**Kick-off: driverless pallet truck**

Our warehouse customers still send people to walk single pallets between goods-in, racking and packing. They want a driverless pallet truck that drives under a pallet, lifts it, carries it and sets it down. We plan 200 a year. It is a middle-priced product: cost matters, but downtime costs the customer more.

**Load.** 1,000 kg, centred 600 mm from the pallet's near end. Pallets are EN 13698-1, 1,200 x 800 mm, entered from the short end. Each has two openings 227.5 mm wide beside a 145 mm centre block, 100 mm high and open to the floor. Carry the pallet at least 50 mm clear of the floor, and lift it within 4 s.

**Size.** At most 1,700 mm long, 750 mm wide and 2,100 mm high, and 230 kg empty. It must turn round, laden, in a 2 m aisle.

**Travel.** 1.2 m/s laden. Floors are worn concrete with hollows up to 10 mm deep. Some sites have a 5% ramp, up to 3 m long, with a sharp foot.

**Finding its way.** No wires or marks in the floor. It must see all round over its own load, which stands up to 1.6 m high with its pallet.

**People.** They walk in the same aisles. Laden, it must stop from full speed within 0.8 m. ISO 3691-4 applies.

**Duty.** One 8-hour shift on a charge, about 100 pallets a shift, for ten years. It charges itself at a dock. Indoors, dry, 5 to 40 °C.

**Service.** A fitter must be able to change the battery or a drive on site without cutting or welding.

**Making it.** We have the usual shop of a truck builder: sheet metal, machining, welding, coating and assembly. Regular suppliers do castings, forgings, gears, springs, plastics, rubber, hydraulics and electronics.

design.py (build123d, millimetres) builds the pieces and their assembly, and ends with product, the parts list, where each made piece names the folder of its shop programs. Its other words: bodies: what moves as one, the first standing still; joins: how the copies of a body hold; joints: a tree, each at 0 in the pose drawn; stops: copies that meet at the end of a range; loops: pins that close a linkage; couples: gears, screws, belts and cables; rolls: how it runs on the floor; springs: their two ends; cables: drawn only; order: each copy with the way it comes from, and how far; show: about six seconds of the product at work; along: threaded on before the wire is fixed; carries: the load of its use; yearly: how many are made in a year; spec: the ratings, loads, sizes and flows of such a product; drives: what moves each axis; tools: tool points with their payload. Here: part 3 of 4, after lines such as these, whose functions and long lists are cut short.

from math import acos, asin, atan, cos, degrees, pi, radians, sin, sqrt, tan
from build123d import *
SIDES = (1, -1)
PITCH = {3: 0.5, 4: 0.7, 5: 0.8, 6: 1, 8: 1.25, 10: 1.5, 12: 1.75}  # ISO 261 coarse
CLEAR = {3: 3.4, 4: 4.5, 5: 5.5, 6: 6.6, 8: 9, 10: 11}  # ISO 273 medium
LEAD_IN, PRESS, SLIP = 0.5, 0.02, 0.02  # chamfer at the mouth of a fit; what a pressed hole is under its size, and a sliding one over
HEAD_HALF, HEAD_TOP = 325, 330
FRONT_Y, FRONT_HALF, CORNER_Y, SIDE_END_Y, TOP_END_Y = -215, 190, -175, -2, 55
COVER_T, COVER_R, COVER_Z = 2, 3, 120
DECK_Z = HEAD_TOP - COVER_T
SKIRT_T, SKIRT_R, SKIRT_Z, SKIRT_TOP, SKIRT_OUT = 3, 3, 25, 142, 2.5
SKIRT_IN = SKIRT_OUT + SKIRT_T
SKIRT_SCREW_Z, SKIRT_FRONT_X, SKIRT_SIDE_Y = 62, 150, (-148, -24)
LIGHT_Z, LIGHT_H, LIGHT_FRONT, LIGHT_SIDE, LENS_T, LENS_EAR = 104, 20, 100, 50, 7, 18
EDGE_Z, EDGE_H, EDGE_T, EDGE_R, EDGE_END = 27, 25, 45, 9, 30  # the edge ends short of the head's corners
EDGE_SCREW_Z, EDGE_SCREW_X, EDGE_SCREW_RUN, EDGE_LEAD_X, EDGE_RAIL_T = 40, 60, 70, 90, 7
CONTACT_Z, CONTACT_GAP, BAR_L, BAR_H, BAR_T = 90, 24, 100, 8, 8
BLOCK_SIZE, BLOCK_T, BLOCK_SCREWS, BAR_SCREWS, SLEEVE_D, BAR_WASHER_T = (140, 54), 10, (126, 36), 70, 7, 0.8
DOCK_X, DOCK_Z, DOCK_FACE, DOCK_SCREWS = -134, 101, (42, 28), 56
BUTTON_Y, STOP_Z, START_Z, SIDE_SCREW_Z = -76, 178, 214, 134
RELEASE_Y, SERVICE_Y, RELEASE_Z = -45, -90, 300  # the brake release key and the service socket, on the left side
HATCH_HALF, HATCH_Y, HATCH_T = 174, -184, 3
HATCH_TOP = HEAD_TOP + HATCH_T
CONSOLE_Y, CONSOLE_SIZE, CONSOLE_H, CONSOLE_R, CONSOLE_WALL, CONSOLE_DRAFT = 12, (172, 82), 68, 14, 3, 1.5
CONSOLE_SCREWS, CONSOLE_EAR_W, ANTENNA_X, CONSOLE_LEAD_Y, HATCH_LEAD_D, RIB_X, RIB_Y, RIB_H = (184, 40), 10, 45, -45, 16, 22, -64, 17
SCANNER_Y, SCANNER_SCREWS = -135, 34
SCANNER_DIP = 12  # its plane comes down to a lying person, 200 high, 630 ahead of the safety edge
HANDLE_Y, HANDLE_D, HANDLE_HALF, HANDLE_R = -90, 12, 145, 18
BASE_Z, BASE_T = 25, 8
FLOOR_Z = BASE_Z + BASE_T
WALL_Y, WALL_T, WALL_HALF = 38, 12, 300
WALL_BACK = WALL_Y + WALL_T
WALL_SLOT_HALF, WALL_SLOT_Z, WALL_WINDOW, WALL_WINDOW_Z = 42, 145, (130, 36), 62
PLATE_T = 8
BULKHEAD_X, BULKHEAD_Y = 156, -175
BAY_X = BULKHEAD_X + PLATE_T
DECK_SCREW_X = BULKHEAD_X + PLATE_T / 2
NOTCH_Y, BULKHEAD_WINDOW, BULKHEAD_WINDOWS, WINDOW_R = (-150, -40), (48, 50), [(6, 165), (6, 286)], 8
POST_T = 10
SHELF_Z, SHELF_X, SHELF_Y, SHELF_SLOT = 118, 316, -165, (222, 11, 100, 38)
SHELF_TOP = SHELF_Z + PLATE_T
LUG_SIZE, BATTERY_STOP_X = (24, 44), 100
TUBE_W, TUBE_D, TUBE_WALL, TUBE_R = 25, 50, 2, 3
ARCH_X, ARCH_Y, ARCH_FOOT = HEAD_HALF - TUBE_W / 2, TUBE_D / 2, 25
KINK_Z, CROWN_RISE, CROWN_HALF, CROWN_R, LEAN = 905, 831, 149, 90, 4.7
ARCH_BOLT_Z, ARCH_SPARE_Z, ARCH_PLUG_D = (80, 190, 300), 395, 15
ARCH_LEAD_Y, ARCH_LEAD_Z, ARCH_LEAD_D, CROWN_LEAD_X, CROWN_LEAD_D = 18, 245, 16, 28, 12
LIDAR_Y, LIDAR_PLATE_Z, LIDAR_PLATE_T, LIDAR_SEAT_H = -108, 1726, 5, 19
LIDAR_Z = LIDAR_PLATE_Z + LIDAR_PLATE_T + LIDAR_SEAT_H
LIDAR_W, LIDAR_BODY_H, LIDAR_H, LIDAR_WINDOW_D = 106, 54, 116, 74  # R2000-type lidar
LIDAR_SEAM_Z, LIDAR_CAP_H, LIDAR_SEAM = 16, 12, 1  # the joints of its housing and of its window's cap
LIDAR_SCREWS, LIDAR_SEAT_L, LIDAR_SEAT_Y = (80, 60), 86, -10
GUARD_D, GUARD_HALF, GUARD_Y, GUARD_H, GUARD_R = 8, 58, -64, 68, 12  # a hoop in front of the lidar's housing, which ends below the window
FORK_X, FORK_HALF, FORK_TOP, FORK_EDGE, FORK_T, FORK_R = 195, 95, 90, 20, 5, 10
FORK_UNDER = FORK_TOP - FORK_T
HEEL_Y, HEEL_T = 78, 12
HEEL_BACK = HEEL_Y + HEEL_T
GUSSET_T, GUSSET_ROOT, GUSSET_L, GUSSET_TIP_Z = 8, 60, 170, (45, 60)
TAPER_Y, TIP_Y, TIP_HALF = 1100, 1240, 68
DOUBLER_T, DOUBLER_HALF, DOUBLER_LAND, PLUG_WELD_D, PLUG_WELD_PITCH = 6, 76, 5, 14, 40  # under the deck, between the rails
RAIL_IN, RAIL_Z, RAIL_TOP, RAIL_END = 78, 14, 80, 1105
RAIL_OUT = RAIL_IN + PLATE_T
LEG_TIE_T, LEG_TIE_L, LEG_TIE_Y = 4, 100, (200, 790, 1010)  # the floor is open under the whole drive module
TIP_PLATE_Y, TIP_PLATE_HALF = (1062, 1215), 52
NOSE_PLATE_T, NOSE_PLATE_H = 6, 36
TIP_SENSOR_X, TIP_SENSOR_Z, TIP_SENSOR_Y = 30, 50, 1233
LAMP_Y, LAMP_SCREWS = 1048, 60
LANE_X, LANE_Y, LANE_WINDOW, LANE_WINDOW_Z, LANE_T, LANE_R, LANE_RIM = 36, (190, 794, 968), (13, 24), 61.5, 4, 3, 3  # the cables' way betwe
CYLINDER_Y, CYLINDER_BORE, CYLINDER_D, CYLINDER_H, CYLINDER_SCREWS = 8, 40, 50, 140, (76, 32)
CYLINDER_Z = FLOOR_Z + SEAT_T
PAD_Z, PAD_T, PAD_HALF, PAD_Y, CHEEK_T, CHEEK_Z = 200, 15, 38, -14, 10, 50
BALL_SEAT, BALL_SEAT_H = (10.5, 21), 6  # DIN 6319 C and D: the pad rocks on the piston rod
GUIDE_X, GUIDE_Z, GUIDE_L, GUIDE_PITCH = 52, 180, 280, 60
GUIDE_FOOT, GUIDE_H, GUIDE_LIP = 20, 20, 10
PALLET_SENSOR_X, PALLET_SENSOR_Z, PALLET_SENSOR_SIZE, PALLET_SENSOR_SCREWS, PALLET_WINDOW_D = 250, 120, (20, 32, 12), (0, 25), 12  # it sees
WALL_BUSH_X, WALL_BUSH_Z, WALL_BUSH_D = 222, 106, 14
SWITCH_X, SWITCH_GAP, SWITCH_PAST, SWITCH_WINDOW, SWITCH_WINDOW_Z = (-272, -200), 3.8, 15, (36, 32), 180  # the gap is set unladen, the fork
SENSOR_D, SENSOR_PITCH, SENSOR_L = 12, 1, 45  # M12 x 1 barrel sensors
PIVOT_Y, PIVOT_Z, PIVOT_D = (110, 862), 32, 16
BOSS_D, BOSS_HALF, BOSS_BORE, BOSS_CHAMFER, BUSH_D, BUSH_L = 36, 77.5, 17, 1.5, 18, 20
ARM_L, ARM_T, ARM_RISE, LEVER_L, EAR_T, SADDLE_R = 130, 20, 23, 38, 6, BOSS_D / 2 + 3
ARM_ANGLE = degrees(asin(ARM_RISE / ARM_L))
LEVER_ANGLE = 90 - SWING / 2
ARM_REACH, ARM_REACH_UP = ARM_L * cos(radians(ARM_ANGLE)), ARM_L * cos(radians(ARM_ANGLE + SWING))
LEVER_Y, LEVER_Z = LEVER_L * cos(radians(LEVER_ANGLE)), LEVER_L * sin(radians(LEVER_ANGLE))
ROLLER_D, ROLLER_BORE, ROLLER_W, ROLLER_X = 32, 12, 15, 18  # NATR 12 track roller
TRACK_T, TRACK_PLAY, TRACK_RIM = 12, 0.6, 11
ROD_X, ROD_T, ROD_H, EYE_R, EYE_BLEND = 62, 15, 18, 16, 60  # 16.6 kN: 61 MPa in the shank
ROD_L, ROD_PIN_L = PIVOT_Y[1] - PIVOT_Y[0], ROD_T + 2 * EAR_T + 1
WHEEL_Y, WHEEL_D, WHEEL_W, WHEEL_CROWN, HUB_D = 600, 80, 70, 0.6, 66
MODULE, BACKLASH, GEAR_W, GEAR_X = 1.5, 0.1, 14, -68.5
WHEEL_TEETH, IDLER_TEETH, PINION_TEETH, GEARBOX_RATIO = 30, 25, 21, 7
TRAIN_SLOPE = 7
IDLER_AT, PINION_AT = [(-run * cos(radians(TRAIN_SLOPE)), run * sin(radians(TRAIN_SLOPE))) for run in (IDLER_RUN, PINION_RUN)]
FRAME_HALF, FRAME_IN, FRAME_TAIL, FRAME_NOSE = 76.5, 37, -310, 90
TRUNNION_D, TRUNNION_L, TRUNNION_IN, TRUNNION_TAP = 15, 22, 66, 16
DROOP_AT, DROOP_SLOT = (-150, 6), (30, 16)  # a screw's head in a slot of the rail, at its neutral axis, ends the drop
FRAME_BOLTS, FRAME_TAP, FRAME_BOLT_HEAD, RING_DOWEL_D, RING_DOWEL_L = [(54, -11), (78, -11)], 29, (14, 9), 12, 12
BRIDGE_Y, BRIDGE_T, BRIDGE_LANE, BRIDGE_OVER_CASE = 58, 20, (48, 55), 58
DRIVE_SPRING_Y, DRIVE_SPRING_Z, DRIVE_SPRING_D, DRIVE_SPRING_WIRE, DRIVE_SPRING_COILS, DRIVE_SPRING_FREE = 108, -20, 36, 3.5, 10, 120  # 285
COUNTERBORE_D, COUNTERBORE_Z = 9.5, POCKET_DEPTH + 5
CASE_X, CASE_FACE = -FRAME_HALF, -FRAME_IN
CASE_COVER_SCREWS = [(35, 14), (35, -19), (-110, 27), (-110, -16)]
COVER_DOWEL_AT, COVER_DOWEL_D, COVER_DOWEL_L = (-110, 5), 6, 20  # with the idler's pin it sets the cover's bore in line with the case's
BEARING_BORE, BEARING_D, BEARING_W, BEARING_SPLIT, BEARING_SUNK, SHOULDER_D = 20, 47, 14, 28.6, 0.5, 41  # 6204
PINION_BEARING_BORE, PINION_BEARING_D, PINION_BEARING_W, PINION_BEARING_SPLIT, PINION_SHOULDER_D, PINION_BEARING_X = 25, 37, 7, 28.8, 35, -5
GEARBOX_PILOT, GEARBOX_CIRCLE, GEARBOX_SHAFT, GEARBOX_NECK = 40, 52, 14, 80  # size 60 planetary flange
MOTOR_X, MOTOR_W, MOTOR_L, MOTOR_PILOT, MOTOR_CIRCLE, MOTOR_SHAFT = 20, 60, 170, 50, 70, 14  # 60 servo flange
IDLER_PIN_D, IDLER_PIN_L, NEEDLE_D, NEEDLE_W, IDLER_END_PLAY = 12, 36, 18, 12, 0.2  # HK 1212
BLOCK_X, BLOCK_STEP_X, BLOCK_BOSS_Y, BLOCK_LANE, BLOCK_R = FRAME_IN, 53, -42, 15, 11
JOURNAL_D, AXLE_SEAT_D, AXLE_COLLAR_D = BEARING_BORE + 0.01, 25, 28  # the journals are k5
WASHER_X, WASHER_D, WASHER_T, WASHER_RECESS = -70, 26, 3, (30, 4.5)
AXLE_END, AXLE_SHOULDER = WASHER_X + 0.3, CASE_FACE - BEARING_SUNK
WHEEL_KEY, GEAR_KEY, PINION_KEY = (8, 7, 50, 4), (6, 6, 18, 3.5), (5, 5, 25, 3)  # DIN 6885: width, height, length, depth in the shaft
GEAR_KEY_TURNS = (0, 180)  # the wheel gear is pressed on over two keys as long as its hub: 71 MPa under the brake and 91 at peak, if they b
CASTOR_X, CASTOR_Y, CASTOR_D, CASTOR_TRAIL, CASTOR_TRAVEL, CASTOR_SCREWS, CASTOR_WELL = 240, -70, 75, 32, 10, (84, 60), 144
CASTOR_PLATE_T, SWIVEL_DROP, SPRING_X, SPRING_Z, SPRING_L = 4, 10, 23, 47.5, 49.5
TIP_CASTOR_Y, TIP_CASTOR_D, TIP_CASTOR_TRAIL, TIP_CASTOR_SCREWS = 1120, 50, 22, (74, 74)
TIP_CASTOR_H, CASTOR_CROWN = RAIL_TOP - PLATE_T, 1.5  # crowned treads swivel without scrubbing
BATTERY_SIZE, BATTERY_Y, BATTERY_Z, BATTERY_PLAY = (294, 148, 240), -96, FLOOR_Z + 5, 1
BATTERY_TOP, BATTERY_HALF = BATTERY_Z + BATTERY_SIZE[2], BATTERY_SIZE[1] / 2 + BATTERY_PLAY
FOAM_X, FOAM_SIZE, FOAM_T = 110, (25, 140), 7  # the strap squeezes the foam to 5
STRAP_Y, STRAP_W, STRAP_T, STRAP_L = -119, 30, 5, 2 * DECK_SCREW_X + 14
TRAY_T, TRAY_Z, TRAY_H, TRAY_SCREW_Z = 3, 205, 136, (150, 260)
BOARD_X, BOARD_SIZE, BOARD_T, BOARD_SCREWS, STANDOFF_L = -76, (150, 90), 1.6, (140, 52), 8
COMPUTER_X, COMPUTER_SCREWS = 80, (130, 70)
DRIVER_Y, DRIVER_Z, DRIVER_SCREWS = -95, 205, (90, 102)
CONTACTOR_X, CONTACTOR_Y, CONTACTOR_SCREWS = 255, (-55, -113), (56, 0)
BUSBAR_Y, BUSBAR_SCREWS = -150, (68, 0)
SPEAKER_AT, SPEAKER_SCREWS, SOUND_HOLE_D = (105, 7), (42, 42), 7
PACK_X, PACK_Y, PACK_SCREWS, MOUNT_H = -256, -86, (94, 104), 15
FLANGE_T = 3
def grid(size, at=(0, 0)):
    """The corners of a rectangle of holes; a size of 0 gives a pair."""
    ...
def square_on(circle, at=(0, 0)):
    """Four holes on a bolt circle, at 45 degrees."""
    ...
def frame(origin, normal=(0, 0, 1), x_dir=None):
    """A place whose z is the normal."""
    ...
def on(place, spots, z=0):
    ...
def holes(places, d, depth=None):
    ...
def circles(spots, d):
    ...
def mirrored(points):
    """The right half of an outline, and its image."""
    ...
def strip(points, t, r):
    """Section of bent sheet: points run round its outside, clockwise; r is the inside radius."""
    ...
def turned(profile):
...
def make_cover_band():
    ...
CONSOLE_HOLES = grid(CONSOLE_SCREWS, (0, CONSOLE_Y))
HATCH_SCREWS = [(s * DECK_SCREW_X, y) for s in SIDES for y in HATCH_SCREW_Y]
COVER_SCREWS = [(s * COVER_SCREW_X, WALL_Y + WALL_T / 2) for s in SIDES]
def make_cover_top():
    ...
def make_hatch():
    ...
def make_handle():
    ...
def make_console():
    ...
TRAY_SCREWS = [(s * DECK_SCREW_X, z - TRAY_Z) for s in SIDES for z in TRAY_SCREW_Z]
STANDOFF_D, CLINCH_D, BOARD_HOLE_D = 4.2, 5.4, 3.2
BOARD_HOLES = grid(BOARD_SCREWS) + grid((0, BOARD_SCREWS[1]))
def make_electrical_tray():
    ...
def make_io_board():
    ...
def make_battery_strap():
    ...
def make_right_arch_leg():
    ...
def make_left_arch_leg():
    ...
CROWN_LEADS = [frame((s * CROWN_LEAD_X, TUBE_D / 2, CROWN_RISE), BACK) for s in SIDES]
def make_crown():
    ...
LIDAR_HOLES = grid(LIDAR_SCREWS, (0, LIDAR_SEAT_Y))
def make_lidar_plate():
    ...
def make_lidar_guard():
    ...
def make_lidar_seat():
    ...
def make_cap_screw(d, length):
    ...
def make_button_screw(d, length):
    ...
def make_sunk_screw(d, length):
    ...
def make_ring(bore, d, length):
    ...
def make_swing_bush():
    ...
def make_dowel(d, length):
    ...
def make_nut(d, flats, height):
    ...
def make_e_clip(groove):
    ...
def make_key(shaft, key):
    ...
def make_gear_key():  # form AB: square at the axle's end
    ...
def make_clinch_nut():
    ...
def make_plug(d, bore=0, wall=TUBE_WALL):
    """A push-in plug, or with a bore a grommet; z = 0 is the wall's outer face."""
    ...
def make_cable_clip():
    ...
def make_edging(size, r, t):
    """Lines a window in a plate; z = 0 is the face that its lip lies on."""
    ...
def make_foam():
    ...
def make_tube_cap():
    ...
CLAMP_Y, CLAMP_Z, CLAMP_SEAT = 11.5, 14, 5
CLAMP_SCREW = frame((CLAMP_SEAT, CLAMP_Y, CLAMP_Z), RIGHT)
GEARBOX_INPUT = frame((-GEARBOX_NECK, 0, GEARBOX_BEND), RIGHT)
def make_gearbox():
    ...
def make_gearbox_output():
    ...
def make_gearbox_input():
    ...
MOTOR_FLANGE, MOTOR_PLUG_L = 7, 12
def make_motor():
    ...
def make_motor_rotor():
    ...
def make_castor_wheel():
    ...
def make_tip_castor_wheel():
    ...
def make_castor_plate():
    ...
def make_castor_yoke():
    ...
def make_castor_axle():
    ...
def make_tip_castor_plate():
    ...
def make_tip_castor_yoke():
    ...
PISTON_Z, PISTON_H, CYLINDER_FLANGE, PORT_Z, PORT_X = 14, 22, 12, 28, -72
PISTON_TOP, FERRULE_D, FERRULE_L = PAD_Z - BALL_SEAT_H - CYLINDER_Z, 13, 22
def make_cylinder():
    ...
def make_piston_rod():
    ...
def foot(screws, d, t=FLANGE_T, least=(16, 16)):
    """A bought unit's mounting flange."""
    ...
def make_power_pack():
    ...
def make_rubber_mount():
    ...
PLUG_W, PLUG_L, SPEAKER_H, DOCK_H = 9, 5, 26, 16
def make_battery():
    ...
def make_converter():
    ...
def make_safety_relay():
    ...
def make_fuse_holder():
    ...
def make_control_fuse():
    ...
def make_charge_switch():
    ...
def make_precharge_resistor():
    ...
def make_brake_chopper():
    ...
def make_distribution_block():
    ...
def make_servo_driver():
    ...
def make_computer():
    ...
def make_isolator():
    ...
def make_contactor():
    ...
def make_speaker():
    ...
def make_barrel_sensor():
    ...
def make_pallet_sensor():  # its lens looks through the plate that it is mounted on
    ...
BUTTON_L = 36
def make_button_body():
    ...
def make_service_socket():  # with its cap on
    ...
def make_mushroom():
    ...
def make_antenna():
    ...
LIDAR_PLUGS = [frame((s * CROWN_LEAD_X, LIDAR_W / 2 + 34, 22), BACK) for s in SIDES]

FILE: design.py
def make_lidar():
    with BuildPart() as part:
        with BuildSketch() as plan:
            RectangleRounded(LIDAR_W, LIDAR_W, 8)
        extrude(amount=LIDAR_BODY_H)
        chamfer(edges().group_by(Axis.Z)[-1], 20, 7.5)
        with BuildSketch(Plane.XY.offset(LIDAR_SEAM_Z)):
            add(plan.sketch)
            offset(amount=-LIDAR_SEAM, mode=Mode.SUBTRACT)
        extrude(amount=LIDAR_SEAM, both=True, mode=Mode.SUBTRACT)
        with Locations(*LIDAR_PLUGS):  # M12: network and supply
            Cylinder(7.5, 60, align=(Align.CENTER, Align.CENTER, Align.MAX))
        holes(on(FLAT, LIDAR_HOLES), 5, 9)
    return part.part


def make_lidar_window():
    with BuildPart() as part:
        drum(LIDAR_WINDOW_D, LIDAR_BODY_H, LIDAR_H)
        fillet(edges().group_by(Axis.Z)[-1], 5)
        with BuildSketch(Plane.XY.offset(LIDAR_H - LIDAR_CAP_H)):
            Circle(LIDAR_WINDOW_D / 2)
            circles([(0, 0)], LIDAR_WINDOW_D - 2 * LIDAR_SEAM)
        extrude(amount=LIDAR_SEAM, mode=Mode.SUBTRACT)
    return part.part


def make_obstacle_lidar():
    with BuildPart() as part:
        with BuildSketch():
            RectangleRounded(46, 46, 8)
        extrude(amount=14)
        head = Pos(Z=9) * Rot(X=SCANNER_DIP)
        revolve(head * turned([(0, 0), (40, 0), (36, 32), (0, 32)]), Axis(head))
        holes(on(FLAT, grid((SCANNER_SCREWS,) * 2)), 4, 8)
    return part.part


def make_dock_transceiver():
    with BuildPart() as part:
        foot((DOCK_SCREWS, 0), 3)
        slab(DOCK_FACE, -SKIRT_T, DOCK_H)
    return part.part


def make_led_strip():
    with BuildPart() as part:
        extrude(strip(round_corner(SKIRT_IN + LENS_T, -2), 2.5, 0.5), 6, both=True)
    return part.part


def make_tip_lamp():
    with BuildPart() as part:
        slab((2 * RAIL_OUT + 6, 16), 0, 12)
        holes(on(FLAT, grid((LAMP_SCREWS, 0))), CLEAR[4])
    return part.part


def make_safety_edge():
    out = SKIRT_OUT - EDGE_T
    line = [facet(EDGE_END, out), half_plan(out)[2]]
    with BuildPart() as part:
        extrude(Pos(Z=EDGE_Z) * strip(mirrored(line), EDGE_T, SKIRT_R + SKIRT_T), EDGE_H, dir=UP)
        nose = faces().filter_by(lambda face: face.normal_at().Y < -0.9)
        fillet([edge for face in nose for edge in face.edges() if abs((edge % 0.5).Z) < 0.5], EDGE_R)
        holes(edge_screws(SKIRT_OUT), 4, EDGE_RAIL_T)
    return part.part


# ---- Places


def across(x, y=0, z=0):
    """For plates drawn in side view: their x is the truck's y, their y is up."""
    return frame((x, y, z), RIGHT)


def facing(y, x=0, z=0):
    """For plates drawn in front view, with their back at y."""
    return frame((x, y, z), FRONT)


def along_x(x, y, z, turn=0):
    """For round pieces on a cross axis: their z is the truck's x, their x is up, turned by the angle."""
    return frame((x, y, z), RIGHT, UP) * Rot(Z=turn)


def each(places, spots, z=0):
    return [p for place in places for p in on(place, spots, z)]


def meshing(turn, teeth, other):
    """The angle of the next gear in the train, so that its gaps meet this one's teeth."""
    line = 90 - TRAIN_SLOPE
    return line + 180 + (line - turn) * teeth / other - 180 / other


LEGS = [s * FORK_X for s in SIDES]
WALL = facing(WALL_BACK)
WALL_INSIDE = facing(WALL_Y)
SKIRT_INSIDE = frame((0, FRONT_Y + SKIRT_IN, 0), BACK, LEFT)
BATTERY_STOPS = [facing(BATTERY_Y - BATTERY_HALF, s * BATTERY_STOP_X, SKIRT_SCREW_Z) for s in SIDES] + [across(x, BATTERY_Y, SKIRT_SCREW_Z) for x in (BULKHEAD_X - PLATE_T, -BULKHEAD_X)]
LUGS = [p * Pos(Z=-PLATE_T) for p in skirt_screws(SKIRT_IN)] + BATTERY_STOPS

PIVOTS = [(x, y, PIVOT_Z) for x in LEGS for y in PIVOT_Y]  # right heel, right tip, left heel, left tip
ROLLERS = [(x, y + ARM_REACH, z + ARM_RISE) for x, y, z in PIVOTS]
TRACKS = [(x, y - (ARM_REACH - ARM_REACH_UP) / 2, z) for x, y, z in ROLLERS]
ROD_PINS = [(x + ROD_X, y + LEVER_Y, z + LEVER_Z) for x, y, z in PIVOTS]
PIVOT_PINS = [frame((x + RAIL_OUT * x / FORK_X, y, z), LEFT if x > 0 else RIGHT, UP) for x, y, z in PIVOTS]
RODS = [across(x + ROD_X - ROD_T / 2, sum(PIVOT_Y) / 2 + LEVER_Y, PIVOT_Z + LEVER_Z) for x in LEGS]
CABLE_GUIDES = [facing(y, x + LANE_X) for x in LEGS for y in LANE_Y]
EAR_X = (-ROD_PIN_L / 2, ROD_PIN_L / 2 - EAR_T)
SHOE_PLACES = [facing(HEEL_Y, x, z) * Rot(Z=0 if x > 0 else 180) for x, z in SHOES]

AXLES = [(x, WHEEL_Y, WHEEL_D / 2) for x in LEGS]
IDLERS, PINIONS = [[(x, y + at[0], z + at[1]) for x, y, z in AXLES] for at in (IDLER_AT, PINION_AT)]
IDLER_TURN = meshing(0, WHEEL_TEETH, IDLER_TEETH)
PINION_TURN = meshing(IDLER_TURN, IDLER_TEETH, PINION_TEETH) % (360 / PINION_TEETH)
PINION_BEARINGS = [along_x(x + u, y, z) for x, y, z in PINIONS for u in (PINION_BEARING_X, CASE_X)]  # in the case, in the cover
CASES = [across(x + CASE_X, y, z) for x, y, z in AXLES]
BLOCKS = [across(x + BLOCK_X, y, z) for x, y, z in AXLES]
NOSES = [Pos(*p) for p in AXLES]
TRUNNIONS = [frame((x + s * TRUNNION_IN, SWING_Y, SWING_Z), (s, 0, 0)) for x in LEGS for s in SIDES]
DRIVE_SPRINGS = on(FLAT, [(x, WHEEL_Y + DRIVE_SPRING_Y) for x in LEGS], WHEEL_D / 2 + DRIVE_SPRING_Z)
GEARBOXES = [across(x + CASE_FACE, y, z) for x, y, z in PINIONS]
MOTORS = [frame((x + MOTOR_X, y - GEARBOX_NECK, z), BACK, UP) for x, y, z in PINIONS]

CASTORS = [Pos(s * CASTOR_X, CASTOR_Y) for s in SIDES]
TIP_CASTORS = [Pos(x, TIP_CASTOR_Y) for x in LEGS]
CYLINDER = Pos(0, CYLINDER_Y, CYLINDER_Z)
PACK = Pos(PACK_X, PACK_Y, SHELF_TOP + MOUNT_H)
BATTERY = Pos(0, BATTERY_Y, BATTERY_Z)
DRIVERS = [frame((s * BAY_X, DRIVER_Y, DRIVER_Z), (s, 0, 0)) for s in SIDES]
CONTACTORS = [Pos(CONTACTOR_X, y, SHELF_TOP) for y in CONTACTOR_Y]
CONVERTER, RELAY, FUSE, ISOLATOR, CONTROL_FUSE, CHARGE_SWITCH, RESISTOR, CHOPPER = on(WALL_INSIDE, [at for _, at in WALL_UNITS])
BUSBAR = Pos(CONTACTOR_X, BUSBAR_Y, SHELF_TOP)
TRAY = facing(BULKHEAD_Y, 0, TRAY_Z)
BOARD, COMPUTER = TRAY * Pos(BOARD_X, 0, STANDOFF_L), TRAY * Pos(COMPUTER_X, 0, TRAY_T)
CONTACTS, DOCK = SKIRT_INSIDE * Pos(0, CONTACT_Z), SKIRT_INSIDE * Pos(-DOCK_X, DOCK_Z)
LIGHTS = [Pos(Z=LIGHT_Z), Pos(Z=LIGHT_Z) * Rot(Y=180)]
HATCH = Pos(Z=HEAD_TOP)
STOP_BUTTONS = [Pos(0, CONSOLE_Y, HATCH_TOP + CONSOLE_H), frame((HEAD_HALF, BUTTON_Y, STOP_Z), RIGHT)]
START_BUTTON = frame((HEAD_HALF, BUTTON_Y, START_Z), RIGHT)
RELEASE_KEY, SERVICE_SOCKET = [frame((-HEAD_HALF, y, RELEASE_Z), LEFT) for y in (RELEASE_Y, SERVICE_Y)]
ARCH_LEGS = [Pos(s * ARCH_X, ARCH_Y, ARCH_FOOT) for s in SIDES]
CROWN = Pos(0, ARCH_Y, KINK_Z) * Rot(X=LEAN)
LIDAR = Pos(0, LIDAR_Y, LIDAR_Z)
PALLET_SENSOR_PLACES = on(facing(HEEL_Y), PALLET_SENSORS)

TIP_SENSOR_PLACES = [frame((x + TIP_SENSOR_X, TIP_SENSOR_Y, TIP_SENSOR_Z), BACK) for x in LEGS]
SWITCH_PLACES = [frame((x, HEEL_Y - SWITCH_GAP, z), BACK) for x, z in LIFT_SWITCHES]
UNIT_SCREWS = (on(WALL_INSIDE, WALL_M4, FLANGE_T) + each(DRIVERS, grid(DRIVER_SCREWS), FLANGE_T) + each(CONTACTORS, grid(CONTACTOR_SCREWS), FLANGE_T) + on(BUSBAR, grid(BUSBAR_SCREWS), FLANGE_T))

if __name__ == "__main__":
    def many(piece, places):
        return [place * piece for place in places]

    assembly = Compound(children=[
        WALL * make_rear_wall(),  # Rear wall-1
        Pos(Z=BASE_Z) * make_base_plate(),  # Base plate-1
        *many(make_bulkhead(), [across(BULKHEAD_X), across(-BAY_X)]),  # Bulkhead
        *many(make_castor_shelf(), [Pos(Z=SHELF_Z), Pos(Z=SHELF_TOP) * Rot(Y=180)]),  # Castor shelf
        *many(make_side_post(), [across(WALL_HALF - POST_T), across(-WALL_HALF)]),  # Side post
        *many(make_lug(), LUGS),  # Lug
        Pos(0, CYLINDER_Y, FLOOR_Z) * make_cylinder_seat(),  # Cylinder seat-1
        *many(make_gear_rail(), [across(x - RAIL_OUT) for x in LEGS]),  # Gear rail
        *many(make_block_rail(), [across(x + RAIL_IN) for x in LEGS]),  # Block rail
        *many(make_leg_tie(), [Pos(x, y, RAIL_Z) for x in LEGS for y in LEG_TIE_Y]),  # Leg tie
        *many(make_leg_bridge(), [facing(WHEEL_Y + BRIDGE_Y + BRIDGE_T, x) for x in LEGS]),  # Leg bridge
        *many(make_spring_seat(), [Pos(x, WHEEL_Y + DRIVE_SPRING_Y, RAIL_TOP - PLATE_T) for x in LEGS]),  # Spring seat
        *many(make_tip_plate(), [p * Pos(Z=TIP_CASTOR_H) for p in TIP_CASTORS]),  # Tip plate
        *many(make_nose_plate(), [facing(TIP_PLATE_Y[1] - 6, x) for x in LEGS]),  # Nose plate
        *many(make_cable_guide(), CABLE_GUIDES),  # Cable guide
        *many(make_edging(LANE_WINDOW, LANE_R, LANE_T), each(CABLE_GUIDES, [(0, LANE_WINDOW_Z)], LANE_T)),  # Guide edging
        *many(make_edging(WALL_WINDOW, WINDOW_R, WALL_T), [frame((x, WALL_BACK, WALL_WINDOW_Z), BACK) for x in LEGS]),  # Wall edging
        *many(make_edging(BULKHEAD_WINDOW, WINDOW_R, PLATE_T), [frame((s * BAY_X, y, z), (s, 0, 0)) for s in SIDES for y, z in BULKHEAD_WINDOWS]),  # Bulkhead edging
        *many(make_cable_clip(), [frame((x + RAIL_IN, y, z), LEFT) for x in LEGS for y, z in CLIP_HOLES]),  # Cable clip
        *many(make_plug(WALL_BUSH_D, 6, WALL_T), [frame((x, WALL_BACK, z), BACK) for x, z in WALL_BUSHES]),  # Wall bush

        *many(make_fork(), [Pos(x, 0) for x in LEGS]),  # Fork
        *many(make_fork_nose(), [Pos(x, TAPER_Y, FORK_EDGE) for x in LEGS]),  # Fork nose
        *many(make_fork_tip(), [Pos(x, TAPER_Y, FORK_UNDER) for x in LEGS]),  # Fork tip
        facing(HEEL_BACK) * make_heel_plate(),  # Heel plate-1
        *many(make_heel_gusset(), [across(FORK_X - FORK_HALF - GUSSET_T), across(FORK_HALF - FORK_X)]),  # Heel gusset
        *many(make_lift_cheek(), [across(PAD_HALF - CHEEK_T), across(-PAD_HALF)]),  # Lift cheek
        Pos(0, CYLINDER_Y, PAD_Z) * make_lift_pad(),  # Lift pad-1
        *many(make_deck_doubler(), [Pos(x, y, FORK_UNDER - DOUBLER_T) for x, y, _ in TRACKS]),  # Deck doubler
        *many(make_track_plate(), [across(x + s * ROLLER_X - TRACK_T / 2, y, z) for x, y, z in TRACKS for s in SIDES]),  # Track plate

        *many(make_crank_boss(), [along_x(*p) for p in PIVOTS]),  # Crank boss
        *many(make_crank_arm(), [across(x - ARM_T / 2, y, z) * Rot(Z=ARM_ANGLE) for x, y, z in PIVOTS]),  # Crank arm
        *many(make_crank_ear(), [across(x + ROD_X + u, y, z) * Rot(Z=LEVER_ANGLE) for x, y, z in PIVOTS for u in EAR_X]),  # Crank ear
        *many(make_ring(PIVOT_D + 0.03, BUSH_FREE_D, BUSH_L), [along_x(x + u, y, z) for x, y, z in PIVOTS for u in (BOSS_HALF - BUSH_L - 0.5, 0.5 - BOSS_HALF)]),  # Pivot bush
        *many(make_pivot_pin(), PIVOT_PINS),  # Pivot pin
        *many(make_e_clip(PIVOT_CLIP), [p * Pos(Z=PIVOT_GROOVE) for p in PIVOT_PINS]),  # Pivot clip
        *many(make_roller_pin(), [along_x(*p) for p in ROLLERS]),  # Roller pin
        *many(make_ring(ROLLER_BORE, 20, ROLLER_W), [along_x(x + s * ROLLER_X - ROLLER_W / 2, y, z) for x, y, z in ROLLERS for s in SIDES]),  # Roller race
        *many(make_ring(20.06, ROLLER_D, ROLLER_W - 1), [along_x(x + s * ROLLER_X - (ROLLER_W - 1) / 2, y, z) for x, y, z in ROLLERS for s in SIDES]),  # Track roller
        *many(make_e_clip(ROLLER_CLIP), [frame((x + s * ROLLER_GROOVE, y, z), (s, 0, 0), UP) for x, y, z in ROLLERS for s in SIDES]),  # Roller clip
        *many(make_pull_rod(), RODS),  # Pull rod
        *many(make_ring(PIVOT_D + 0.03, BUSH_FREE_D, ROD_T), [along_x(x - ROD_T / 2, y, z) for x, y, z in ROD_PINS]),  # Eye bush
        *many(make_dowel(PIVOT_D, ROD_PIN_L), [along_x(x - ROD_PIN_L / 2, y, z) for x, y, z in ROD_PINS]),  # Rod pin

        CYLINDER * make_cylinder(),  # Lift cylinder-1
        CYLINDER * make_piston_rod(),  # Piston rod-1
        *many(make_cap_screw(8, 25), on(CYLINDER, grid(CYLINDER_SCREWS), CYLINDER_FLANGE)),  # Cylinder screw
        *many(make_ring(*BALL_SEAT, BALL_SEAT_H), [Pos(0, CYLINDER_Y, z) for z in (PAD_Z - BALL_SEAT_H, PAD_Z + PAD_T)]),  # Ball seat
        Pos(0, CYLINDER_Y, PAD_Z + PAD_T + BALL_SEAT_H) * make_button_screw(10, 45),  # Piston screw-1
        *many(make_guide_rail(), [Pos(s * GUIDE_X, WALL_BACK, GUIDE_Z) * Rot(Y=90 - 90 * s) for s in SIDES]),  # Guide rail
        *many(make_sunk_screw(8, 30), [frame((x, WALL_BACK + GUIDE_H, z), BACK) for x, z in GUIDE_SCREWS]),  # Guide screw
        *many(make_guide_pad(), SHOE_PLACES[:2]),  # Guide pad
        *many(make_guide_shoe(), SHOE_PLACES[2:]),  # Guide shoe
        *many(make_sunk_screw(8, 25), [frame((x, HEEL_BACK, z), BACK) for x, z in HEEL_SCREWS]),  # Heel screw
        PACK * make_power_pack(),  # Power pack-1
        *many(make_rubber_mount(), on(PACK, grid(PACK_SCREWS), -MOUNT_H)),  # Pack mount
        *many(make_cap_screw(6, 10), on(PACK, grid(PACK_SCREWS), 4)),  # Pack screw

        *many(make_gear_case(), CASES),  # Gear case
        *many(make_gear_cover(), CASES),  # Gear cover
        *many(make_dowel(COVER_DOWEL_D, COVER_DOWEL_L), each(CASES, [COVER_DOWEL_AT])),  # Cover dowel
        *many(make_sunk_screw(4, 16), [p * OVER for p in each(CASES, CASE_COVER_SCREWS)]),  # Gear cover screw
        *many(make_bearing_block(), BLOCKS),  # Bearing block
        *many(make_nose_block(), NOSES),  # Nose block
        *many(make_ring(8.5, RING_DOWEL_D, RING_DOWEL_L), [along_x(x + s * FRAME_IN - RING_DOWEL_L / 2, y + u, z + v) for x, y, z in AXLES for s in SIDES for u, v in FRAME_BOLTS]),  # Ring dowel
        *many(make_cap_screw(8, 130), each(BLOCKS, FRAME_BOLTS, BLOCK_L - FRAME_BOLT_HEAD[1])),  # Frame screw, thread lock
        *many(make_swing_bush(), [p * Pos(Z=RAIL_IN - TRUNNION_IN) * OVER for p in TRUNNIONS]),  # Swing bush
        *many(make_trunnion(), TRUNNIONS),  # Trunnion
        *many(make_sunk_screw(5, 35), [p * Pos(Z=TRUNNION_L) for p in TRUNNIONS]),  # Trunnion screw, thread lock
        *many(make_cap_screw(8, 16), [p * OVER for p in each(CASES, [DROOP_AT])]),  # Droop screw, thread lock
        *many(make_drive_spring(), DRIVE_SPRINGS),  # Drive spring
        *many(make_axle(), [along_x(*p) for p in AXLES]),  # Axle
        *many(make_wheel_hub(), [along_x(*p) for p in AXLES]),  # Wheel hub
        *many(make_tyre(), [along_x(*p) for p in AXLES]),  # Tyre
        *many(make_key(AXLE_SEAT_D, WHEEL_KEY), [along_x(*p) for p in AXLES]),  # Wheel key
        *many(make_gear_key(), [along_x(*p, turn) for p in AXLES for turn in GEAR_KEY_TURNS]),  # Gear key
        *many(make_ring(BEARING_BORE, BEARING_SPLIT, BEARING_W), [along_x(x + u, y, z) for x, y, z in AXLES for u in (AXLE_SHOULDER - BEARING_W, BLOCK_X)]),  # Axle bearing inner
        *many(make_ring(BEARING_SPLIT + 0.5, BEARING_D, BEARING_W), [along_x(x + u, y, z) for x, y, z in AXLES for u in (AXLE_SHOULDER - BEARING_W, BLOCK_X)]),  # Axle bearing outer
        *many(make_wheel_gear(), [along_x(x + GEAR_X, y, z) for x, y, z in AXLES]),  # Wheel gear
        *many(make_end_washer(), [frame((x + WASHER_X, y, z), LEFT) for x, y, z in AXLES]),  # End washer
        *many(make_sunk_screw(4, 12), [frame((x + WASHER_X - WASHER_T, y, z), LEFT) for x, y, z in AXLES]),  # Axle screw, thread lock
        *many(make_idler(), [along_x(x + GEAR_X, y, z, IDLER_TURN) for x, y, z in IDLERS]),  # Idler
        *many(make_ring(IDLER_PIN_D + 0.03, NEEDLE_D + PRESS, NEEDLE_W), [along_x(x + GEAR_X + (GEAR_W - NEEDLE_W) / 2, y, z) for x, y, z in IDLERS]),  # Needle bearing
        *many(make_dowel(IDLER_PIN_D, IDLER_PIN_L), [along_x(x + CASE_X, y, z) for x, y, z in IDLERS]),  # Idler pin
        *many(make_pinion(), [along_x(x + GEAR_X, y, z, PINION_TURN) for x, y, z in PINIONS]),  # Pinion
        *many(make_ring(PINION_BEARING_BORE, PINION_BEARING_SPLIT, PINION_BEARING_W), PINION_BEARINGS),  # Pinion bearing inner
        *many(make_ring(PINION_BEARING_SPLIT + 0.5, PINION_BEARING_D, PINION_BEARING_W), PINION_BEARINGS),  # Pinion bearing outer
        *many(make_gearbox(), GEARBOXES),  # Gearbox
        *many(make_gearbox_output(), [along_x(x + CASE_FACE, y, z, PINION_TURN) for x, y, z in PINIONS]),  # Gearbox output
        *many(make_gearbox_input(), MOTORS),  # Gearbox input
        *many(make_cap_screw(5, 20), [p * OVER for p in each(CASES, square_on(GEARBOX_CIRCLE, PINION_AT), COUNTERBORE_Z)]),  # Gearbox screw
        *many(make_cap_screw(4, 12), [p * CLAMP_SCREW for p in MOTORS]),  # Clamp screw
        *many(make_motor(), MOTORS),  # Motor
        *many(make_motor_rotor(), MOTORS),  # Motor rotor
        *many(make_cap_screw(4, 16), [p * OVER for p in each(MOTORS, square_on(MOTOR_CIRCLE), -MOTOR_FLANGE)]),  # Motor screw

        *many(make_castor_plate(), CASTORS),  # Castor plate
        *many(make_castor_yoke(), CASTORS),  # Castor yoke
        *many(make_castor_axle(), CASTORS),  # Castor axle
        *many(make_ring(11, 17, SPRING_L), each(CASTORS, grid((2 * SPRING_X, 0), (0, CASTOR_TRAIL)), SPRING_Z)),  # Castor spring
        *many(make_castor_wheel(), [p * along_x(0, CASTOR_TRAIL, CASTOR_D / 2) for p in CASTORS]),  # Castor wheel
        *many(make_button_screw(8, 12), [p * OVER for p in each(CASTORS, grid(CASTOR_SCREWS), SHELF_Z - CASTOR_PLATE_T)]),  # Castor screw, thread lock
        *many(make_tip_castor_plate(), TIP_CASTORS),  # Tip castor plate
        *many(make_tip_castor_yoke(), TIP_CASTORS),  # Tip castor yoke
        *many(make_tip_castor_wheel(), [p * along_x(s * 16, TIP_CASTOR_TRAIL, TIP_CASTOR_D / 2) for p in TIP_CASTORS for s in SIDES]),  # Tip castor wheel
        *many(make_cap_screw(6, 12), [p * OVER for p in each(TIP_CASTORS, grid(TIP_CASTOR_SCREWS), TIP_CASTOR_H - CASTOR_PLATE_T)]),  # Tip castor screw, thread lock

        *many(make_barrel_sensor(), TIP_SENSOR_PLACES),  # Infrared sensor
        *many(make_pallet_sensor(), PALLET_SENSOR_PLACES),  # Pallet sensor
        *many(make_cap_screw(3, 20), on(facing(HEEL_Y), PALLET_SENSOR_HOLES, PALLET_SENSOR_SIZE[2])),  # Sensor screw
        *many(make_barrel_sensor(), SWITCH_PLACES),  # Lift switch
        *many(make_nut(SENSOR_D, 18, 6), [frame((x, WALL_BACK, z), BACK) for x, z in LIFT_SWITCHES] + [frame((x + TIP_SENSOR_X, TIP_PLATE_Y[1] - 6, TIP_SENSOR_Z), BACK) for x in LEGS]),  # Sensor nut
        *many(make_tip_lamp(), [Pos(x, LAMP_Y, RAIL_Z + LEG_TIE_T) for x in LEGS]),  # Tip lamp
        *many(make_cap_screw(4, 16), [Pos(x + s * LAMP_SCREWS / 2, LAMP_Y, RAIL_Z + LEG_TIE_T + 12) for x in LEGS for s in SIDES]),  # Lamp screw

        *many(make_foam(), [Pos(s * FOAM_X, BATTERY_Y, FLOOR_Z) for s in SIDES]),  # Battery pad
        BATTERY * make_battery(),  # Battery-1
        Pos(0, STRAP_Y, BATTERY_TOP) * make_battery_strap(),  # Battery strap-1
        *many(make_cap_screw(5, 12), [Pos(s * DECK_SCREW_X, STRAP_Y, BATTERY_TOP + STRAP_T) for s in SIDES]),  # Strap screw
        CONVERTER * make_converter(),  # Converter-1
        RELAY * make_safety_relay(),  # Safety relay-1
        FUSE * make_fuse_holder(),  # Main fuse-1
        CONTROL_FUSE * make_control_fuse(),  # Control fuse-1
        CHARGE_SWITCH * make_charge_switch(),  # Charge switch-1
        RESISTOR * make_precharge_resistor(),  # Precharge resistor-1
        CHOPPER * make_brake_chopper(),  # Brake chopper-1
        ISOLATOR * make_isolator(),  # Isolator-1
        *many(make_servo_driver(), DRIVERS),  # Servo driver
        *many(make_contactor(), CONTACTORS),  # Contactor
        BUSBAR * make_distribution_block(),  # Distribution block-1
        *many(make_cap_screw(4, 10), UNIT_SCREWS),  # Unit screw, thread lock
        Pos(*SPEAKER_AT, FLOOR_Z) * make_speaker(),  # Speaker-1
        *many(make_cap_screw(4, 10), on(Pos(*SPEAKER_AT, FLOOR_Z), grid(SPEAKER_SCREWS), FLANGE_T)),  # Speaker screw
        TRAY * make_electrical_tray(),  # Electrical tray-1
        *many(make_button_screw(5, 12), on(TRAY, TRAY_SCREWS, TRAY_T)),  # Tray screw, thread lock
        *many(make_ring(3, STANDOFF_D, STANDOFF_L), on(BOARD, BOARD_HOLES, -STANDOFF_L)),  # Standoff
        BOARD * make_io_board(),  # IO board-1
        *many(make_button_screw(3, 8), on(BOARD, BOARD_HOLES, BOARD_T)),  # Board screw
        *many(make_clinch_nut(), [p * OVER for p in on(COMPUTER, grid(COMPUTER_SCREWS), -TRAY_T)]),  # Clinch nut
        COMPUTER * make_computer(),  # Computer-1
        *many(make_cap_screw(4, 8), on(COMPUTER, grid(COMPUTER_SCREWS), FLANGE_T)),  # Computer screw

        FLAT * make_skirt(),  # Skirt-1
        *many(make_button_screw(6, 10), skirt_screws(SKIRT_OUT)),  # Skirt screw, thread lock
        *many(make_lens(), LIGHTS),  # Light lens
        *many(make_led_strip(), LIGHTS),  # LED strip
        *many(make_button_screw(3, 10), [p for s in SIDES for p in lens_screws(s, SKIRT_IN + LENS_T, LIGHT_Z)]),  # Lens screw
        FLAT * make_safety_edge(),  # Safety edge-1
        *many(make_button_screw(4, 8), edge_screws(SKIRT_IN)),  # Edge screw
        CONTACTS * make_contact_block(),  # Contact block-1
        *many(make_contact_bar(), on(CONTACTS, grid((0, CONTACT_GAP)), -BAR_T)),  # Contact bar
        *many(make_button_screw(4, 12), [p * OVER for p in on(CONTACTS, grid(BLOCK_SCREWS), -SKIRT_T)]),  # Block screw
        *many(make_ring(4.3, SLEEVE_D, BLOCK_T), on(CONTACTS, BAR_HOLES)),  # Bar sleeve
        *many(make_ring(4.3, 9, BAR_WASHER_T), on(CONTACTS, BAR_HOLES, BLOCK_T)),  # Bar washer
        *many(make_button_screw(4, 16), on(CONTACTS, BAR_HOLES, BLOCK_T + BAR_WASHER_T)),  # Bar screw
        DOCK * make_dock_transceiver(),  # Dock transceiver-1
        *many(make_button_screw(3, 6), on(DOCK, grid((DOCK_SCREWS, 0)), FLANGE_T)),  # Dock screw

        Pos(Z=COVER_Z) * make_cover_band(),  # Cover band-1
        Pos(Z=DECK_Z) * make_cover_top(),  # Cover top-1
        HATCH * make_hatch(),  # Hatch-1
        *many(make_button_screw(5, 12), on(HATCH, HATCH_SCREWS, HATCH_T) + on(HATCH, COVER_SCREWS) + side_screws(0)),  # Cover screw
        Pos(0, HANDLE_Y, HATCH_TOP) * make_handle(),  # Handle-1
        Pos(Z=HATCH_TOP) * make_console(),  # Console-1
        *many(make_button_screw(3, 6), on(HATCH, CONSOLE_HOLES, HATCH_T + CONSOLE_WALL)),  # Console screw
        Pos(0, SCANNER_Y, HATCH_TOP) * make_obstacle_lidar(),  # Obstacle lidar-1
        *many(make_button_screw(4, 8), [p * OVER for p in on(HATCH, grid((SCANNER_SCREWS,) * 2, (0, SCANNER_Y)))]),  # Obstacle lidar screw
        *many(make_antenna(), on(HATCH, grid((2 * ANTENNA_X, 0), (0, CONSOLE_Y)), HATCH_T)),  # Antenna
        *many(make_nut(6, 10, 3), on(HATCH, grid((2 * ANTENNA_X, 0), (0, CONSOLE_Y)), -3)),  # Antenna nut
        HATCH * Pos(0, CONSOLE_LEAD_Y, HATCH_T) * make_plug(HATCH_LEAD_D, 10, HATCH_T),  # Hatch grommet-1
        *many(make_button_body(), STOP_BUTTONS),  # Stop switch
        *many(make_mushroom(), STOP_BUTTONS),  # Stop button
        START_BUTTON * make_button_body(),  # Start button-1
        RELEASE_KEY * make_button_body(),  # Release switch-1
        SERVICE_SOCKET * make_service_socket(),  # Service socket-1
        *many(make_nut(22, 26, 5), [STOP_BUTTONS[0] * Pos(Z=-CONSOLE_WALL - 5)] + [p * Pos(Z=-COVER_T - 5) for p in (STOP_BUTTONS[1], START_BUTTON, RELEASE_KEY, SERVICE_SOCKET)]),  # Button nut

        ARCH_LEGS[0] * make_right_arch_leg(),  # Right arch leg-1
        ARCH_LEGS[1] * make_left_arch_leg(),  # Left arch leg-1
        CROWN * make_crown(),  # Crown-1
        *many(make_cap_screw(8, 12), [frame((s * (WALL_HALF + TUBE_WALL), ARCH_Y, z), (s, 0, 0)) for s in SIDES for z in ARCH_BOLT_Z]),  # Arch screw, thread lock
        *many(make_plug(ARCH_PLUG_D), [frame((s * HEAD_HALF, ARCH_Y, z), (s, 0, 0)) for s in SIDES for z in (*ARCH_BOLT_Z, ARCH_SPARE_Z)]),  # Hole plug
        *many(make_tube_cap(), ARCH_LEGS),  # Tube cap

        *many(make_plug(CROWN_LEAD_D, 6), [CROWN * p for p in CROWN_LEADS]),  # Grommet
        *many(make_plug(ARCH_LEAD_D, 10, POST_T + TUBE_WALL), [frame((s * (WALL_HALF - POST_T), ARCH_LEAD_Y, ARCH_LEAD_Z), (-s, 0, 0)) for s in SIDES]),  # Cable bush
        Pos(0, LIDAR_Y, LIDAR_PLATE_Z) * make_lidar_plate(),  # Lidar plate-1
        Pos(0, LIDAR_Y + GUARD_Y, LIDAR_PLATE_Z) * make_lidar_guard(),  # Lidar guard-1
        LIDAR * Pos(0, LIDAR_SEAT_Y, -LIDAR_SEAT_H) * make_lidar_seat(),  # Lidar seat-1
        LIDAR * make_lidar(),  # Navigation lidar-1
        LIDAR * make_lidar_window(),  # Lidar beacon window-1
        *many(make_cap_screw(5, 30), [p * OVER for p in on(LIDAR, LIDAR_HOLES, LIDAR_PLATE_Z - LIDAR_Z)]),  # Lidar screw
    ])


# ---- The product


def of(name, *numbers):
    return [f"{name}-{n}" for n in numbers]


def all_of(name, count, start=1):
    return of(name, *range(start, start + count))


def nth(n, *names):
    return [f"{name}-{n}" for name in names]


def pair(n, *names):
    """The n-th two copies of each."""
    return [copy for name in names for copy in of(name, 2 * n - 1, 2 * n)]


def fours(n, *names):
    """The n-th four copies of each."""
    return [copy for name in names for copy in all_of(name, 4, 4 * n - 3)]


def made(name, material, finish, **more):
    return {name: {"folder": name.lower().replace(" ", "_"), "material": material, "finish": finish, **more}}


def unit(bought, grams, finish, material="aluminium", **more):
    return {"bought": bought, "grams": grams, "finish": finish, "material": material, **more}


def threads(places, d, length, male=False, pitch=None):
    """Threads that run from each place against its normal."""
    point = lambda p: [round(v, 3) for v in p.position]
    return [{"male": male, "d": d, "pitch": pitch or PITCH[d], "from": point(p), "to": point(p * Pos(Z=-length))} for p in places]


def put(copies, way=None, travel=0):
    return {"put": copies, "from": way, "travel": travel} if way else {"put": copies}


def group(name, *steps):
    return {"group": name, "steps": list(steps)}


def normal(place):
    return [round(v, 4) for v in Plane(place).z_dir]


S355, S235, DC01, ALUMINIUM = "structural steel S355", "mild steel S235", "steel DC01", "aluminium 6061-T6"
FRAME_PAINT, FORK_PAINT, ORANGE, BLACK = "#2b2e31 paint", "#555b5e paint", "#d04a20 paint", "#17181a paint"
CHASSIS = ["Base plate", "Bulkhead", "Castor shelf", "Side post", "Lug", "Cylinder seat", "Gear rail", "Block rail", "Leg tie", "Leg bridge", "Spring seat", "Tip plate", "Cable guide"]
CARRIAGE = ["Fork", "Fork nose", "Fork tip", "Heel plate", "Heel gusset", "Lift cheek", "Lift pad", "Deck doubler"]
SERVO = "servo motor 60 flange 48 V 600 W 1.91 N m 3000 rpm with 24 V 4 N m power-off brake and 2500-line encoder"
REDUCER = "right-angle planetary gearbox size 60, 7:1"
CYLINDER_UNIT = "hydraulic cylinder, single-acting, bore 40, rod 25, stroke 80, 160 bar, with hose-burst valve"
SPRUNG_CASTOR = "sprung AGV castor 75 mm, crowned, 10 mm travel, 500 N preload, 300 kg"
TWIN_CASTOR = "low-profile twin-wheel AGV castor 50 mm, crowned polyamide wheels, 400 kg"
NAVIGATION = "navigation lidar 360 degrees 24 V 10 W with red LED beacon ring"
STOP = "emergency stop button 22 mm, two NC contacts"
TRACK_ROLLER = "needle track roller NATR 12, 12 x 32 x 15"
SENSOR_THREAD = threads([FLAT], SENSOR_D, SENSOR_L, True, SENSOR_PITCH)
BUTTON_THREAD = threads([FLAT], 22, BUTTON_L, True, 1)

PIECES = {
    **{k: v for name in CHASSIS for k, v in made(name, S355, FRAME_PAINT).items()},
    **{k: v for name in CARRIAGE for k, v in made(name, S355, FORK_PAINT).items()},
    **made("Track plate", "wear steel 450 HB", FORK_PAINT),
    **made("Rear wall", S355, FRAME_PAINT, threads=threads(on(FLAT, LIFT_SWITCHES, WALL_T), SENSOR_D, WALL_T, pitch=SENSOR_PITCH)),
    **made("Nose plate", S355, FRAME_PAINT, threads=threads([Pos(TIP_SENSOR_X, TIP_SENSOR_Z, NOSE_PLATE_T)], SENSOR_D, NOSE_PLATE_T, pitch=SENSOR_PITCH)),
    **made("Crank boss", S355, "zinc steel"), **made("Crank arm", S355, "zinc steel"), **made("Crank ear", S355, "zinc steel"),
    **made("Pivot pin", "alloy steel 42CrMo4", "steel"), **made("Roller pin", "alloy steel 42CrMo4", "steel"),
    **made("Pull rod", S355, "zinc steel"),
    **made("Guide rail", "steel C45", "blackened steel"), **made("Guide shoe", "phosphor bronze", "bronze"), **made("Guide pad", "phosphor bronze", "bronze"),
    **made("Nose block", ALUMINIUM, "aluminium"), **made("Trunnion", "hardened shaft steel", "steel"), **made("Drive spring", "spring steel", "zinc steel"),
    **made("Gear case", ALUMINIUM, "aluminium"), **made("Bearing block", ALUMINIUM, "aluminium"), **made("Gear cover", ALUMINIUM, "aluminium"),
    **made("Axle", "alloy steel 42CrMo4", "blackened steel"), **made("Wheel hub", "steel C45", "blackened steel"), **made("Tyre", "TPU", "#8c2f1c plastic"),
    **made("Wheel gear", "case-hardening steel 16MnCr5", "steel"), **made("Idler", "case-hardening steel 16MnCr5", "steel"), **made("Pinion", "case-hardening steel 16MnCr5", "steel"),
    **made("End washer", "steel C45", "blackened steel"),
    **made("Skirt", S235, "#1d2024 paint"), **made("Cover band", DC01, ORANGE), **made("Cover top", DC01, ORANGE),
    **made("Hatch", S235, "#26292b paint"), **made("Handle", S235, "#26292b paint"), **made("Console", "ABS", "#2a2b2d plastic"),
    **made("Light lens", "acrylic", "#8fc4ff plastic"), **made("Contact block", "acetal (POM)", "black plastic"), **made("Contact bar", "copper", "nickel"),
    **made("Electrical tray", "aluminium 5052-H32", "aluminium"), **made("IO board", "FR4", "green plastic"), **made("Battery strap", S235, "zinc steel"),
    **made("Right arch leg", S235, BLACK), **made("Left arch leg", S235, BLACK), **made("Crown", S235, BLACK),
    **made("Lidar plate", S235, BLACK), **made("Lidar guard", S355, BLACK), **made("Lidar seat", ALUMINIUM, "black anodised"),

    "Motor": unit(SERVO, 2000, "black paint"), "Motor rotor": unit(SERVO, 500, "steel", "steel"),
    "Gearbox": unit(REDUCER, 1400, "aluminium", threads=threads(on(OVER, square_on(GEARBOX_CIRCLE)), 5, 12) + threads(on(GEARBOX_INPUT * OVER, square_on(MOTOR_CIRCLE)), 4, 12)),
    "Gearbox output": unit(REDUCER, 150, "steel", "steel"), "Gearbox input": unit(REDUCER, 330, "steel", "steel", threads=threads([CLAMP_SCREW * Pos(Z=-CLAMP_SEAT - 0.5)], 4, 10)),
    "Axle bearing inner": {"bought": "BEARING 6204"}, "Axle bearing outer": {"bought": "BEARING 6204"},  # sealed on both sides (2RS)
    "Pinion bearing inner": {"bought": "BEARING 6805"}, "Pinion bearing outer": {"bought": "BEARING 6805"},  # 2RS
    "Ring dowel": unit("hardened ring dowel 12 x 8.5 x 12", 5, "steel", "steel"), "Needle bearing": unit("drawn cup needle bearing HK 1212", 9, "steel", "steel"),
    "Idler pin": unit("hardened and ground dowel pin 12 h6 x 36, 60 HRC", 32, "steel", "steel"), "Rod pin": unit("hardened and ground dowel pin 16 h6 x 28, 60 HRC", 44, "steel", "steel"),
    "Wheel key": unit("parallel key DIN 6885 A 8 x 7 x 50", 21, "steel", "steel"), "Gear key": unit("parallel key DIN 6885 AB 6 x 6 x 18", 5, "steel", "steel"),
    "Lift cylinder": unit(CYLINDER_UNIT, 1700, "black paint", "steel"), "Piston rod": unit(CYLINDER_UNIT, 620, "chrome", "steel", threads=threads([Pos(Z=PISTON_TOP)], 10, 20)),
    "Power pack": unit("hydraulic power pack 48 V 500 W, 1.9 l/min, with relay, relief at 105 bar, check, flow and 24 V lowering valves", 5500, "#3b4046 paint"),
    "Pack mount": unit("rubber buffer 18 x 15, M6 stud and M6 insert", 14, "black rubber", "rubber NR", threads=threads([FLAT], 6, PLATE_T, True) + threads([Pos(Z=MOUNT_H)], 6, 8)),
    "Ball seat": unit("spherical washer and seat DIN 6319 C and D 10.5", 12, "blackened steel", "steel"),
    "Pivot bush": unit("PTFE composite bush 16 x 18 x 20", 8, "bronze", "bronze"), "Eye bush": unit("PTFE composite bush 16 x 18 x 15", 6, "bronze", "bronze"),
    "Swing bush": unit("flanged PTFE composite bush 15 x 17 x 9", 5, "bronze", "bronze"),
    "Roller race": unit(TRACK_ROLLER, 20, "steel", "steel"), "Track roller": unit(TRACK_ROLLER, 46, "steel", "steel"),
    "Castor plate": unit(SPRUNG_CASTOR, 480, "zinc steel", "steel"), "Castor yoke": unit(SPRUNG_CASTOR, 420, "zinc steel", "steel"), "Castor axle": unit(SPRUNG_CASTOR, 90, "zinc steel", "steel"),
    "Castor spring": unit(SPRUNG_CASTOR, 28, "#2456a8 paint", "spring steel"), "Castor wheel": unit(SPRUNG_CASTOR, 380, "#8c2f1c plastic", "polyurethane"),
    "Tip castor plate": unit(TWIN_CASTOR, 400, "zinc steel", "steel"), "Tip castor yoke": unit(TWIN_CASTOR, 360, "zinc steel", "steel"), "Tip castor wheel": unit(TWIN_CASTOR, 60, "grey plastic", "PA6"),

    "Battery": unit("LiFePO4 battery 48 V 40 Ah with protection board, thermistors, plugs, CAN and a charge-only port fused at 25 A", 20000, "#24486e paint", "steel"),
    "Main fuse": unit("bolt-in fuse 63 A 80 V in its holder", 70, "black plastic", "PA6"), "Control fuse": unit("bolt-in fuse 10 A 80 V in its holder, with minus link", 70, "black plastic", "PA6"),
    "Battery pad": unit("self-adhesive EPDM foam strip 25 x 7", 4, "black rubber", "foam"), "Bar sleeve": unit("brass spacer 7 x 4.3 x 10", 2, "brass", "brass"),
    "Isolator": unit("battery isolator switch 48 V 100 A with flush knob", 160, "black plastic", "PA6"),
    "Charge switch": unit("charge contactor 48 V 50 A, coil 24 V 2 W, with mirror contact and 32 A 80 V fuse", 220, "black plastic", "PA6"),
    "Precharge resistor": unit("aluminium-housed resistor 100 ohm 50 W", 35, "aluminium"),
    "Brake chopper": unit("brake chopper for a 48 V bus, on at 60 V, with its 1.3 ohm 100 W resistor, 2.8 kW for 2 s, and thermal cut-out", 450, "aluminium"),
    "Contactor": unit("sealed DC contactor 48 V 100 A, coil 24 V 2 W, with mirror contact", 190, "black plastic", "PA6"),
    "Distribution block": unit("two-pole distribution block 100 A with three 25 A 80 V blade fuses", 90, "grey plastic", "PA6"), "Converter": unit("DC/DC converter 48 V to 24 V 150 W, fused input", 330, "aluminium"),
    "Servo driver": unit("servo driver 48 V 20 A, 60 A peak, CANopen, with safe torque off, speed outputs and brake release input", 480, "#202326 paint"),
    "Safety relay": unit("programmable two-channel safety controller 24 V with timed outputs, speed and contactor monitoring, safety edge input and CAN", 320, "#e0b414 plastic", "PA6"),
    "Computer": unit("fanless navigation computer 24 V 20 W with two Ethernet ports, CAN, inertial sensor, audio and 5 GHz radio", 600, "#3a3d40 paint"),
    "Speaker": unit("voice speaker 8 ohm 5 W", 70, "black plastic", "ABS"),
    "Antenna": unit("stub antenna 5 GHz", 10, "black plastic", "ABS", threads=threads([FLAT], 6, 8, True)),
    "Infrared sensor": unit("infrared diffuse sensor M12 24 V PNP, on while clear, with test input", 25, "chrome", "brass", threads=SENSOR_THREAD),
    "Pallet sensor": unit("flat infrared diffuse sensor 24 V PNP, with drag-chain lead", 15, "black plastic", "ABS"),
    "Lift switch": unit("inductive proximity sensor M12 24 V PNP, flush, 6 mm range, NC", 25, "chrome", "brass", threads=SENSOR_THREAD),
    "Navigation lidar": unit(NAVIGATION, 700, "#16292c paint", threads=threads(on(OVER, [(x, -y) for x, y in LIDAR_HOLES]), 5, 9)), "Lidar beacon window": unit(NAVIGATION, 100, "#c01c22 plastic", "PC"),
    "Obstacle lidar": unit("obstacle lidar 180 degrees 24 V 3 W with a stop field and a warning field, on its 12 degree foot", 130, "#101113 plastic", "PC", threads=threads(on(OVER, grid((SCANNER_SCREWS,) * 2)), 4, 8)),
    "Dock transceiver": unit("optical data transceiver for the charger, 24 V", 35, "#d5d2cc plastic", "PC"),
    "LED strip": unit("blue LED strip 24 V 2 W", 6, "#3d7bff plastic", "PET"), "Tip lamp": unit("blue LED marker lamp 24 V 1 W, lit at both ends", 40, "#5f9bff plastic", "PC"),
    "Safety edge": unit("safety edge 25 x 45, 8k2, hollow EPDM on its aluminium rail, switches within 5 mm, 25 mm overtravel", 520, "black rubber", "aluminium", threads=threads(edge_screws(SKIRT_OUT), 4, EDGE_RAIL_T)),
    "Stop switch": unit(STOP, 35, "black plastic", "PA6", threads=BUTTON_THREAD), "Stop button": unit(STOP, 8, "#8e1a1a plastic", "PA6"),
    "Start button": unit("start and reset push button 22 mm", 40, "stainless steel", "stainless steel", threads=BUTTON_THREAD),
    "Release switch": unit("brake release key switch 22 mm, two NC and two NO contacts", 60, "black plastic", "PA6", threads=BUTTON_THREAD),
    "Service socket": unit("panel socket 22 mm with cap, four finger-proof poles, 30 A 80 V", 40, "black plastic", "PA6", threads=BUTTON_THREAD),
    "Button nut": unit("panel nut M22 x 1", 3, "black plastic", "PA6", threads=threads([Pos(Z=5)], 22, 5, pitch=1)),
    "Hole plug": unit("push-in hole plug 15", 1, "black plastic", "LDPE"), "Tube cap": unit("ribbed tube insert 50 x 25", 8, "black plastic", "LDPE"),
    "Grommet": unit("cable grommet 12 x 6", 1, "black rubber", "rubber EPDM"), "Cable bush": unit("snap-in cable bush 16 x 10", 2, "black plastic", "LDPE"), "Wall bush": unit("snap-in strain relief bush 14 x 6", 2, "black plastic", "LDPE"),
    "Cable clip": unit("push-in cable clip for a 5 mm hole", 1, "black plastic", "PA6"), "Hatch grommet": unit("cable grommet 16 x 10", 2, "black rubber", "rubber EPDM"),
    **{name: unit(f"self-adhesive grommet edging for {t} mm plate, cut to length", grams, "black plastic", "PA6") for name, t, grams in (("Guide edging", LANE_T, 1), ("Wall edging", WALL_T, 5), ("Bulkhead edging", PLATE_T, 2))},

    **{name: {"bought": size} for name, size in {
        "Cylinder screw": "ISO4762 M8x25", "Piston screw": "ISO7380 M10x45", "Guide screw": "ISO10642 M8x30", "Heel screw": "ISO10642 M8x25", "Sensor screw": "ISO4762 M3x20",
        "Pack screw": "ISO4762 M6x10", "Gear cover screw": "ISO10642 M4x16", "Cover dowel": "ISO2338 6x20", "Axle screw, thread lock": "ISO10642 M4x12", "Gearbox screw": "ISO4762 M5x20",
        "Clamp screw": "ISO4762 M4x12", "Motor screw": "ISO4762 M4x16", "Castor screw, thread lock": "ISO7380 M8x12", "Tip castor screw, thread lock": "ISO4762 M6x12", "Lamp screw": "ISO4762 M4x16",
        "Strap screw": "ISO4762 M5x12", "Unit screw, thread lock": "ISO4762 M4x10", "Speaker screw": "ISO4762 M4x10", "Computer screw": "ISO4762 M4x8", "Lidar screw": "ISO4762 M5x30",
        "Frame screw, thread lock": "ISO4762 M8x130", "Trunnion screw, thread lock": "ISO10642 M5x35", "Droop screw, thread lock": "ISO4762 M8x16", "Pivot clip": "DIN6799 12", "Roller clip": "DIN6799 9",
        "Antenna nut": "ISO4035 M6", "Sensor nut": "ISO4035 M12x1", "Standoff": "STANDOFF M3x8", "Clinch nut": "CLINCH M4", "Arch screw, thread lock": "ISO4762 M8x12",
        "Tray screw, thread lock": "ISO7380 M5x12", "Board screw": "ISO7380 M3x8", "Lens screw": "ISO7380 M3x10", "Edge screw": "ISO7380 M4x8", "Bar washer": "ISO7089 M4",
        "Bar screw": "ISO7380 M4x16", "Dock screw": "ISO7380 M3x6", "Obstacle lidar screw": "ISO7380 M4x8"}.items()},
    "Skirt screw, thread lock": {"bought": "ISO7380 M6x10", "finish": "blackened steel"}, "Cover screw": {"bought": "ISO7380 M5x12", "finish": "blackened steel"},
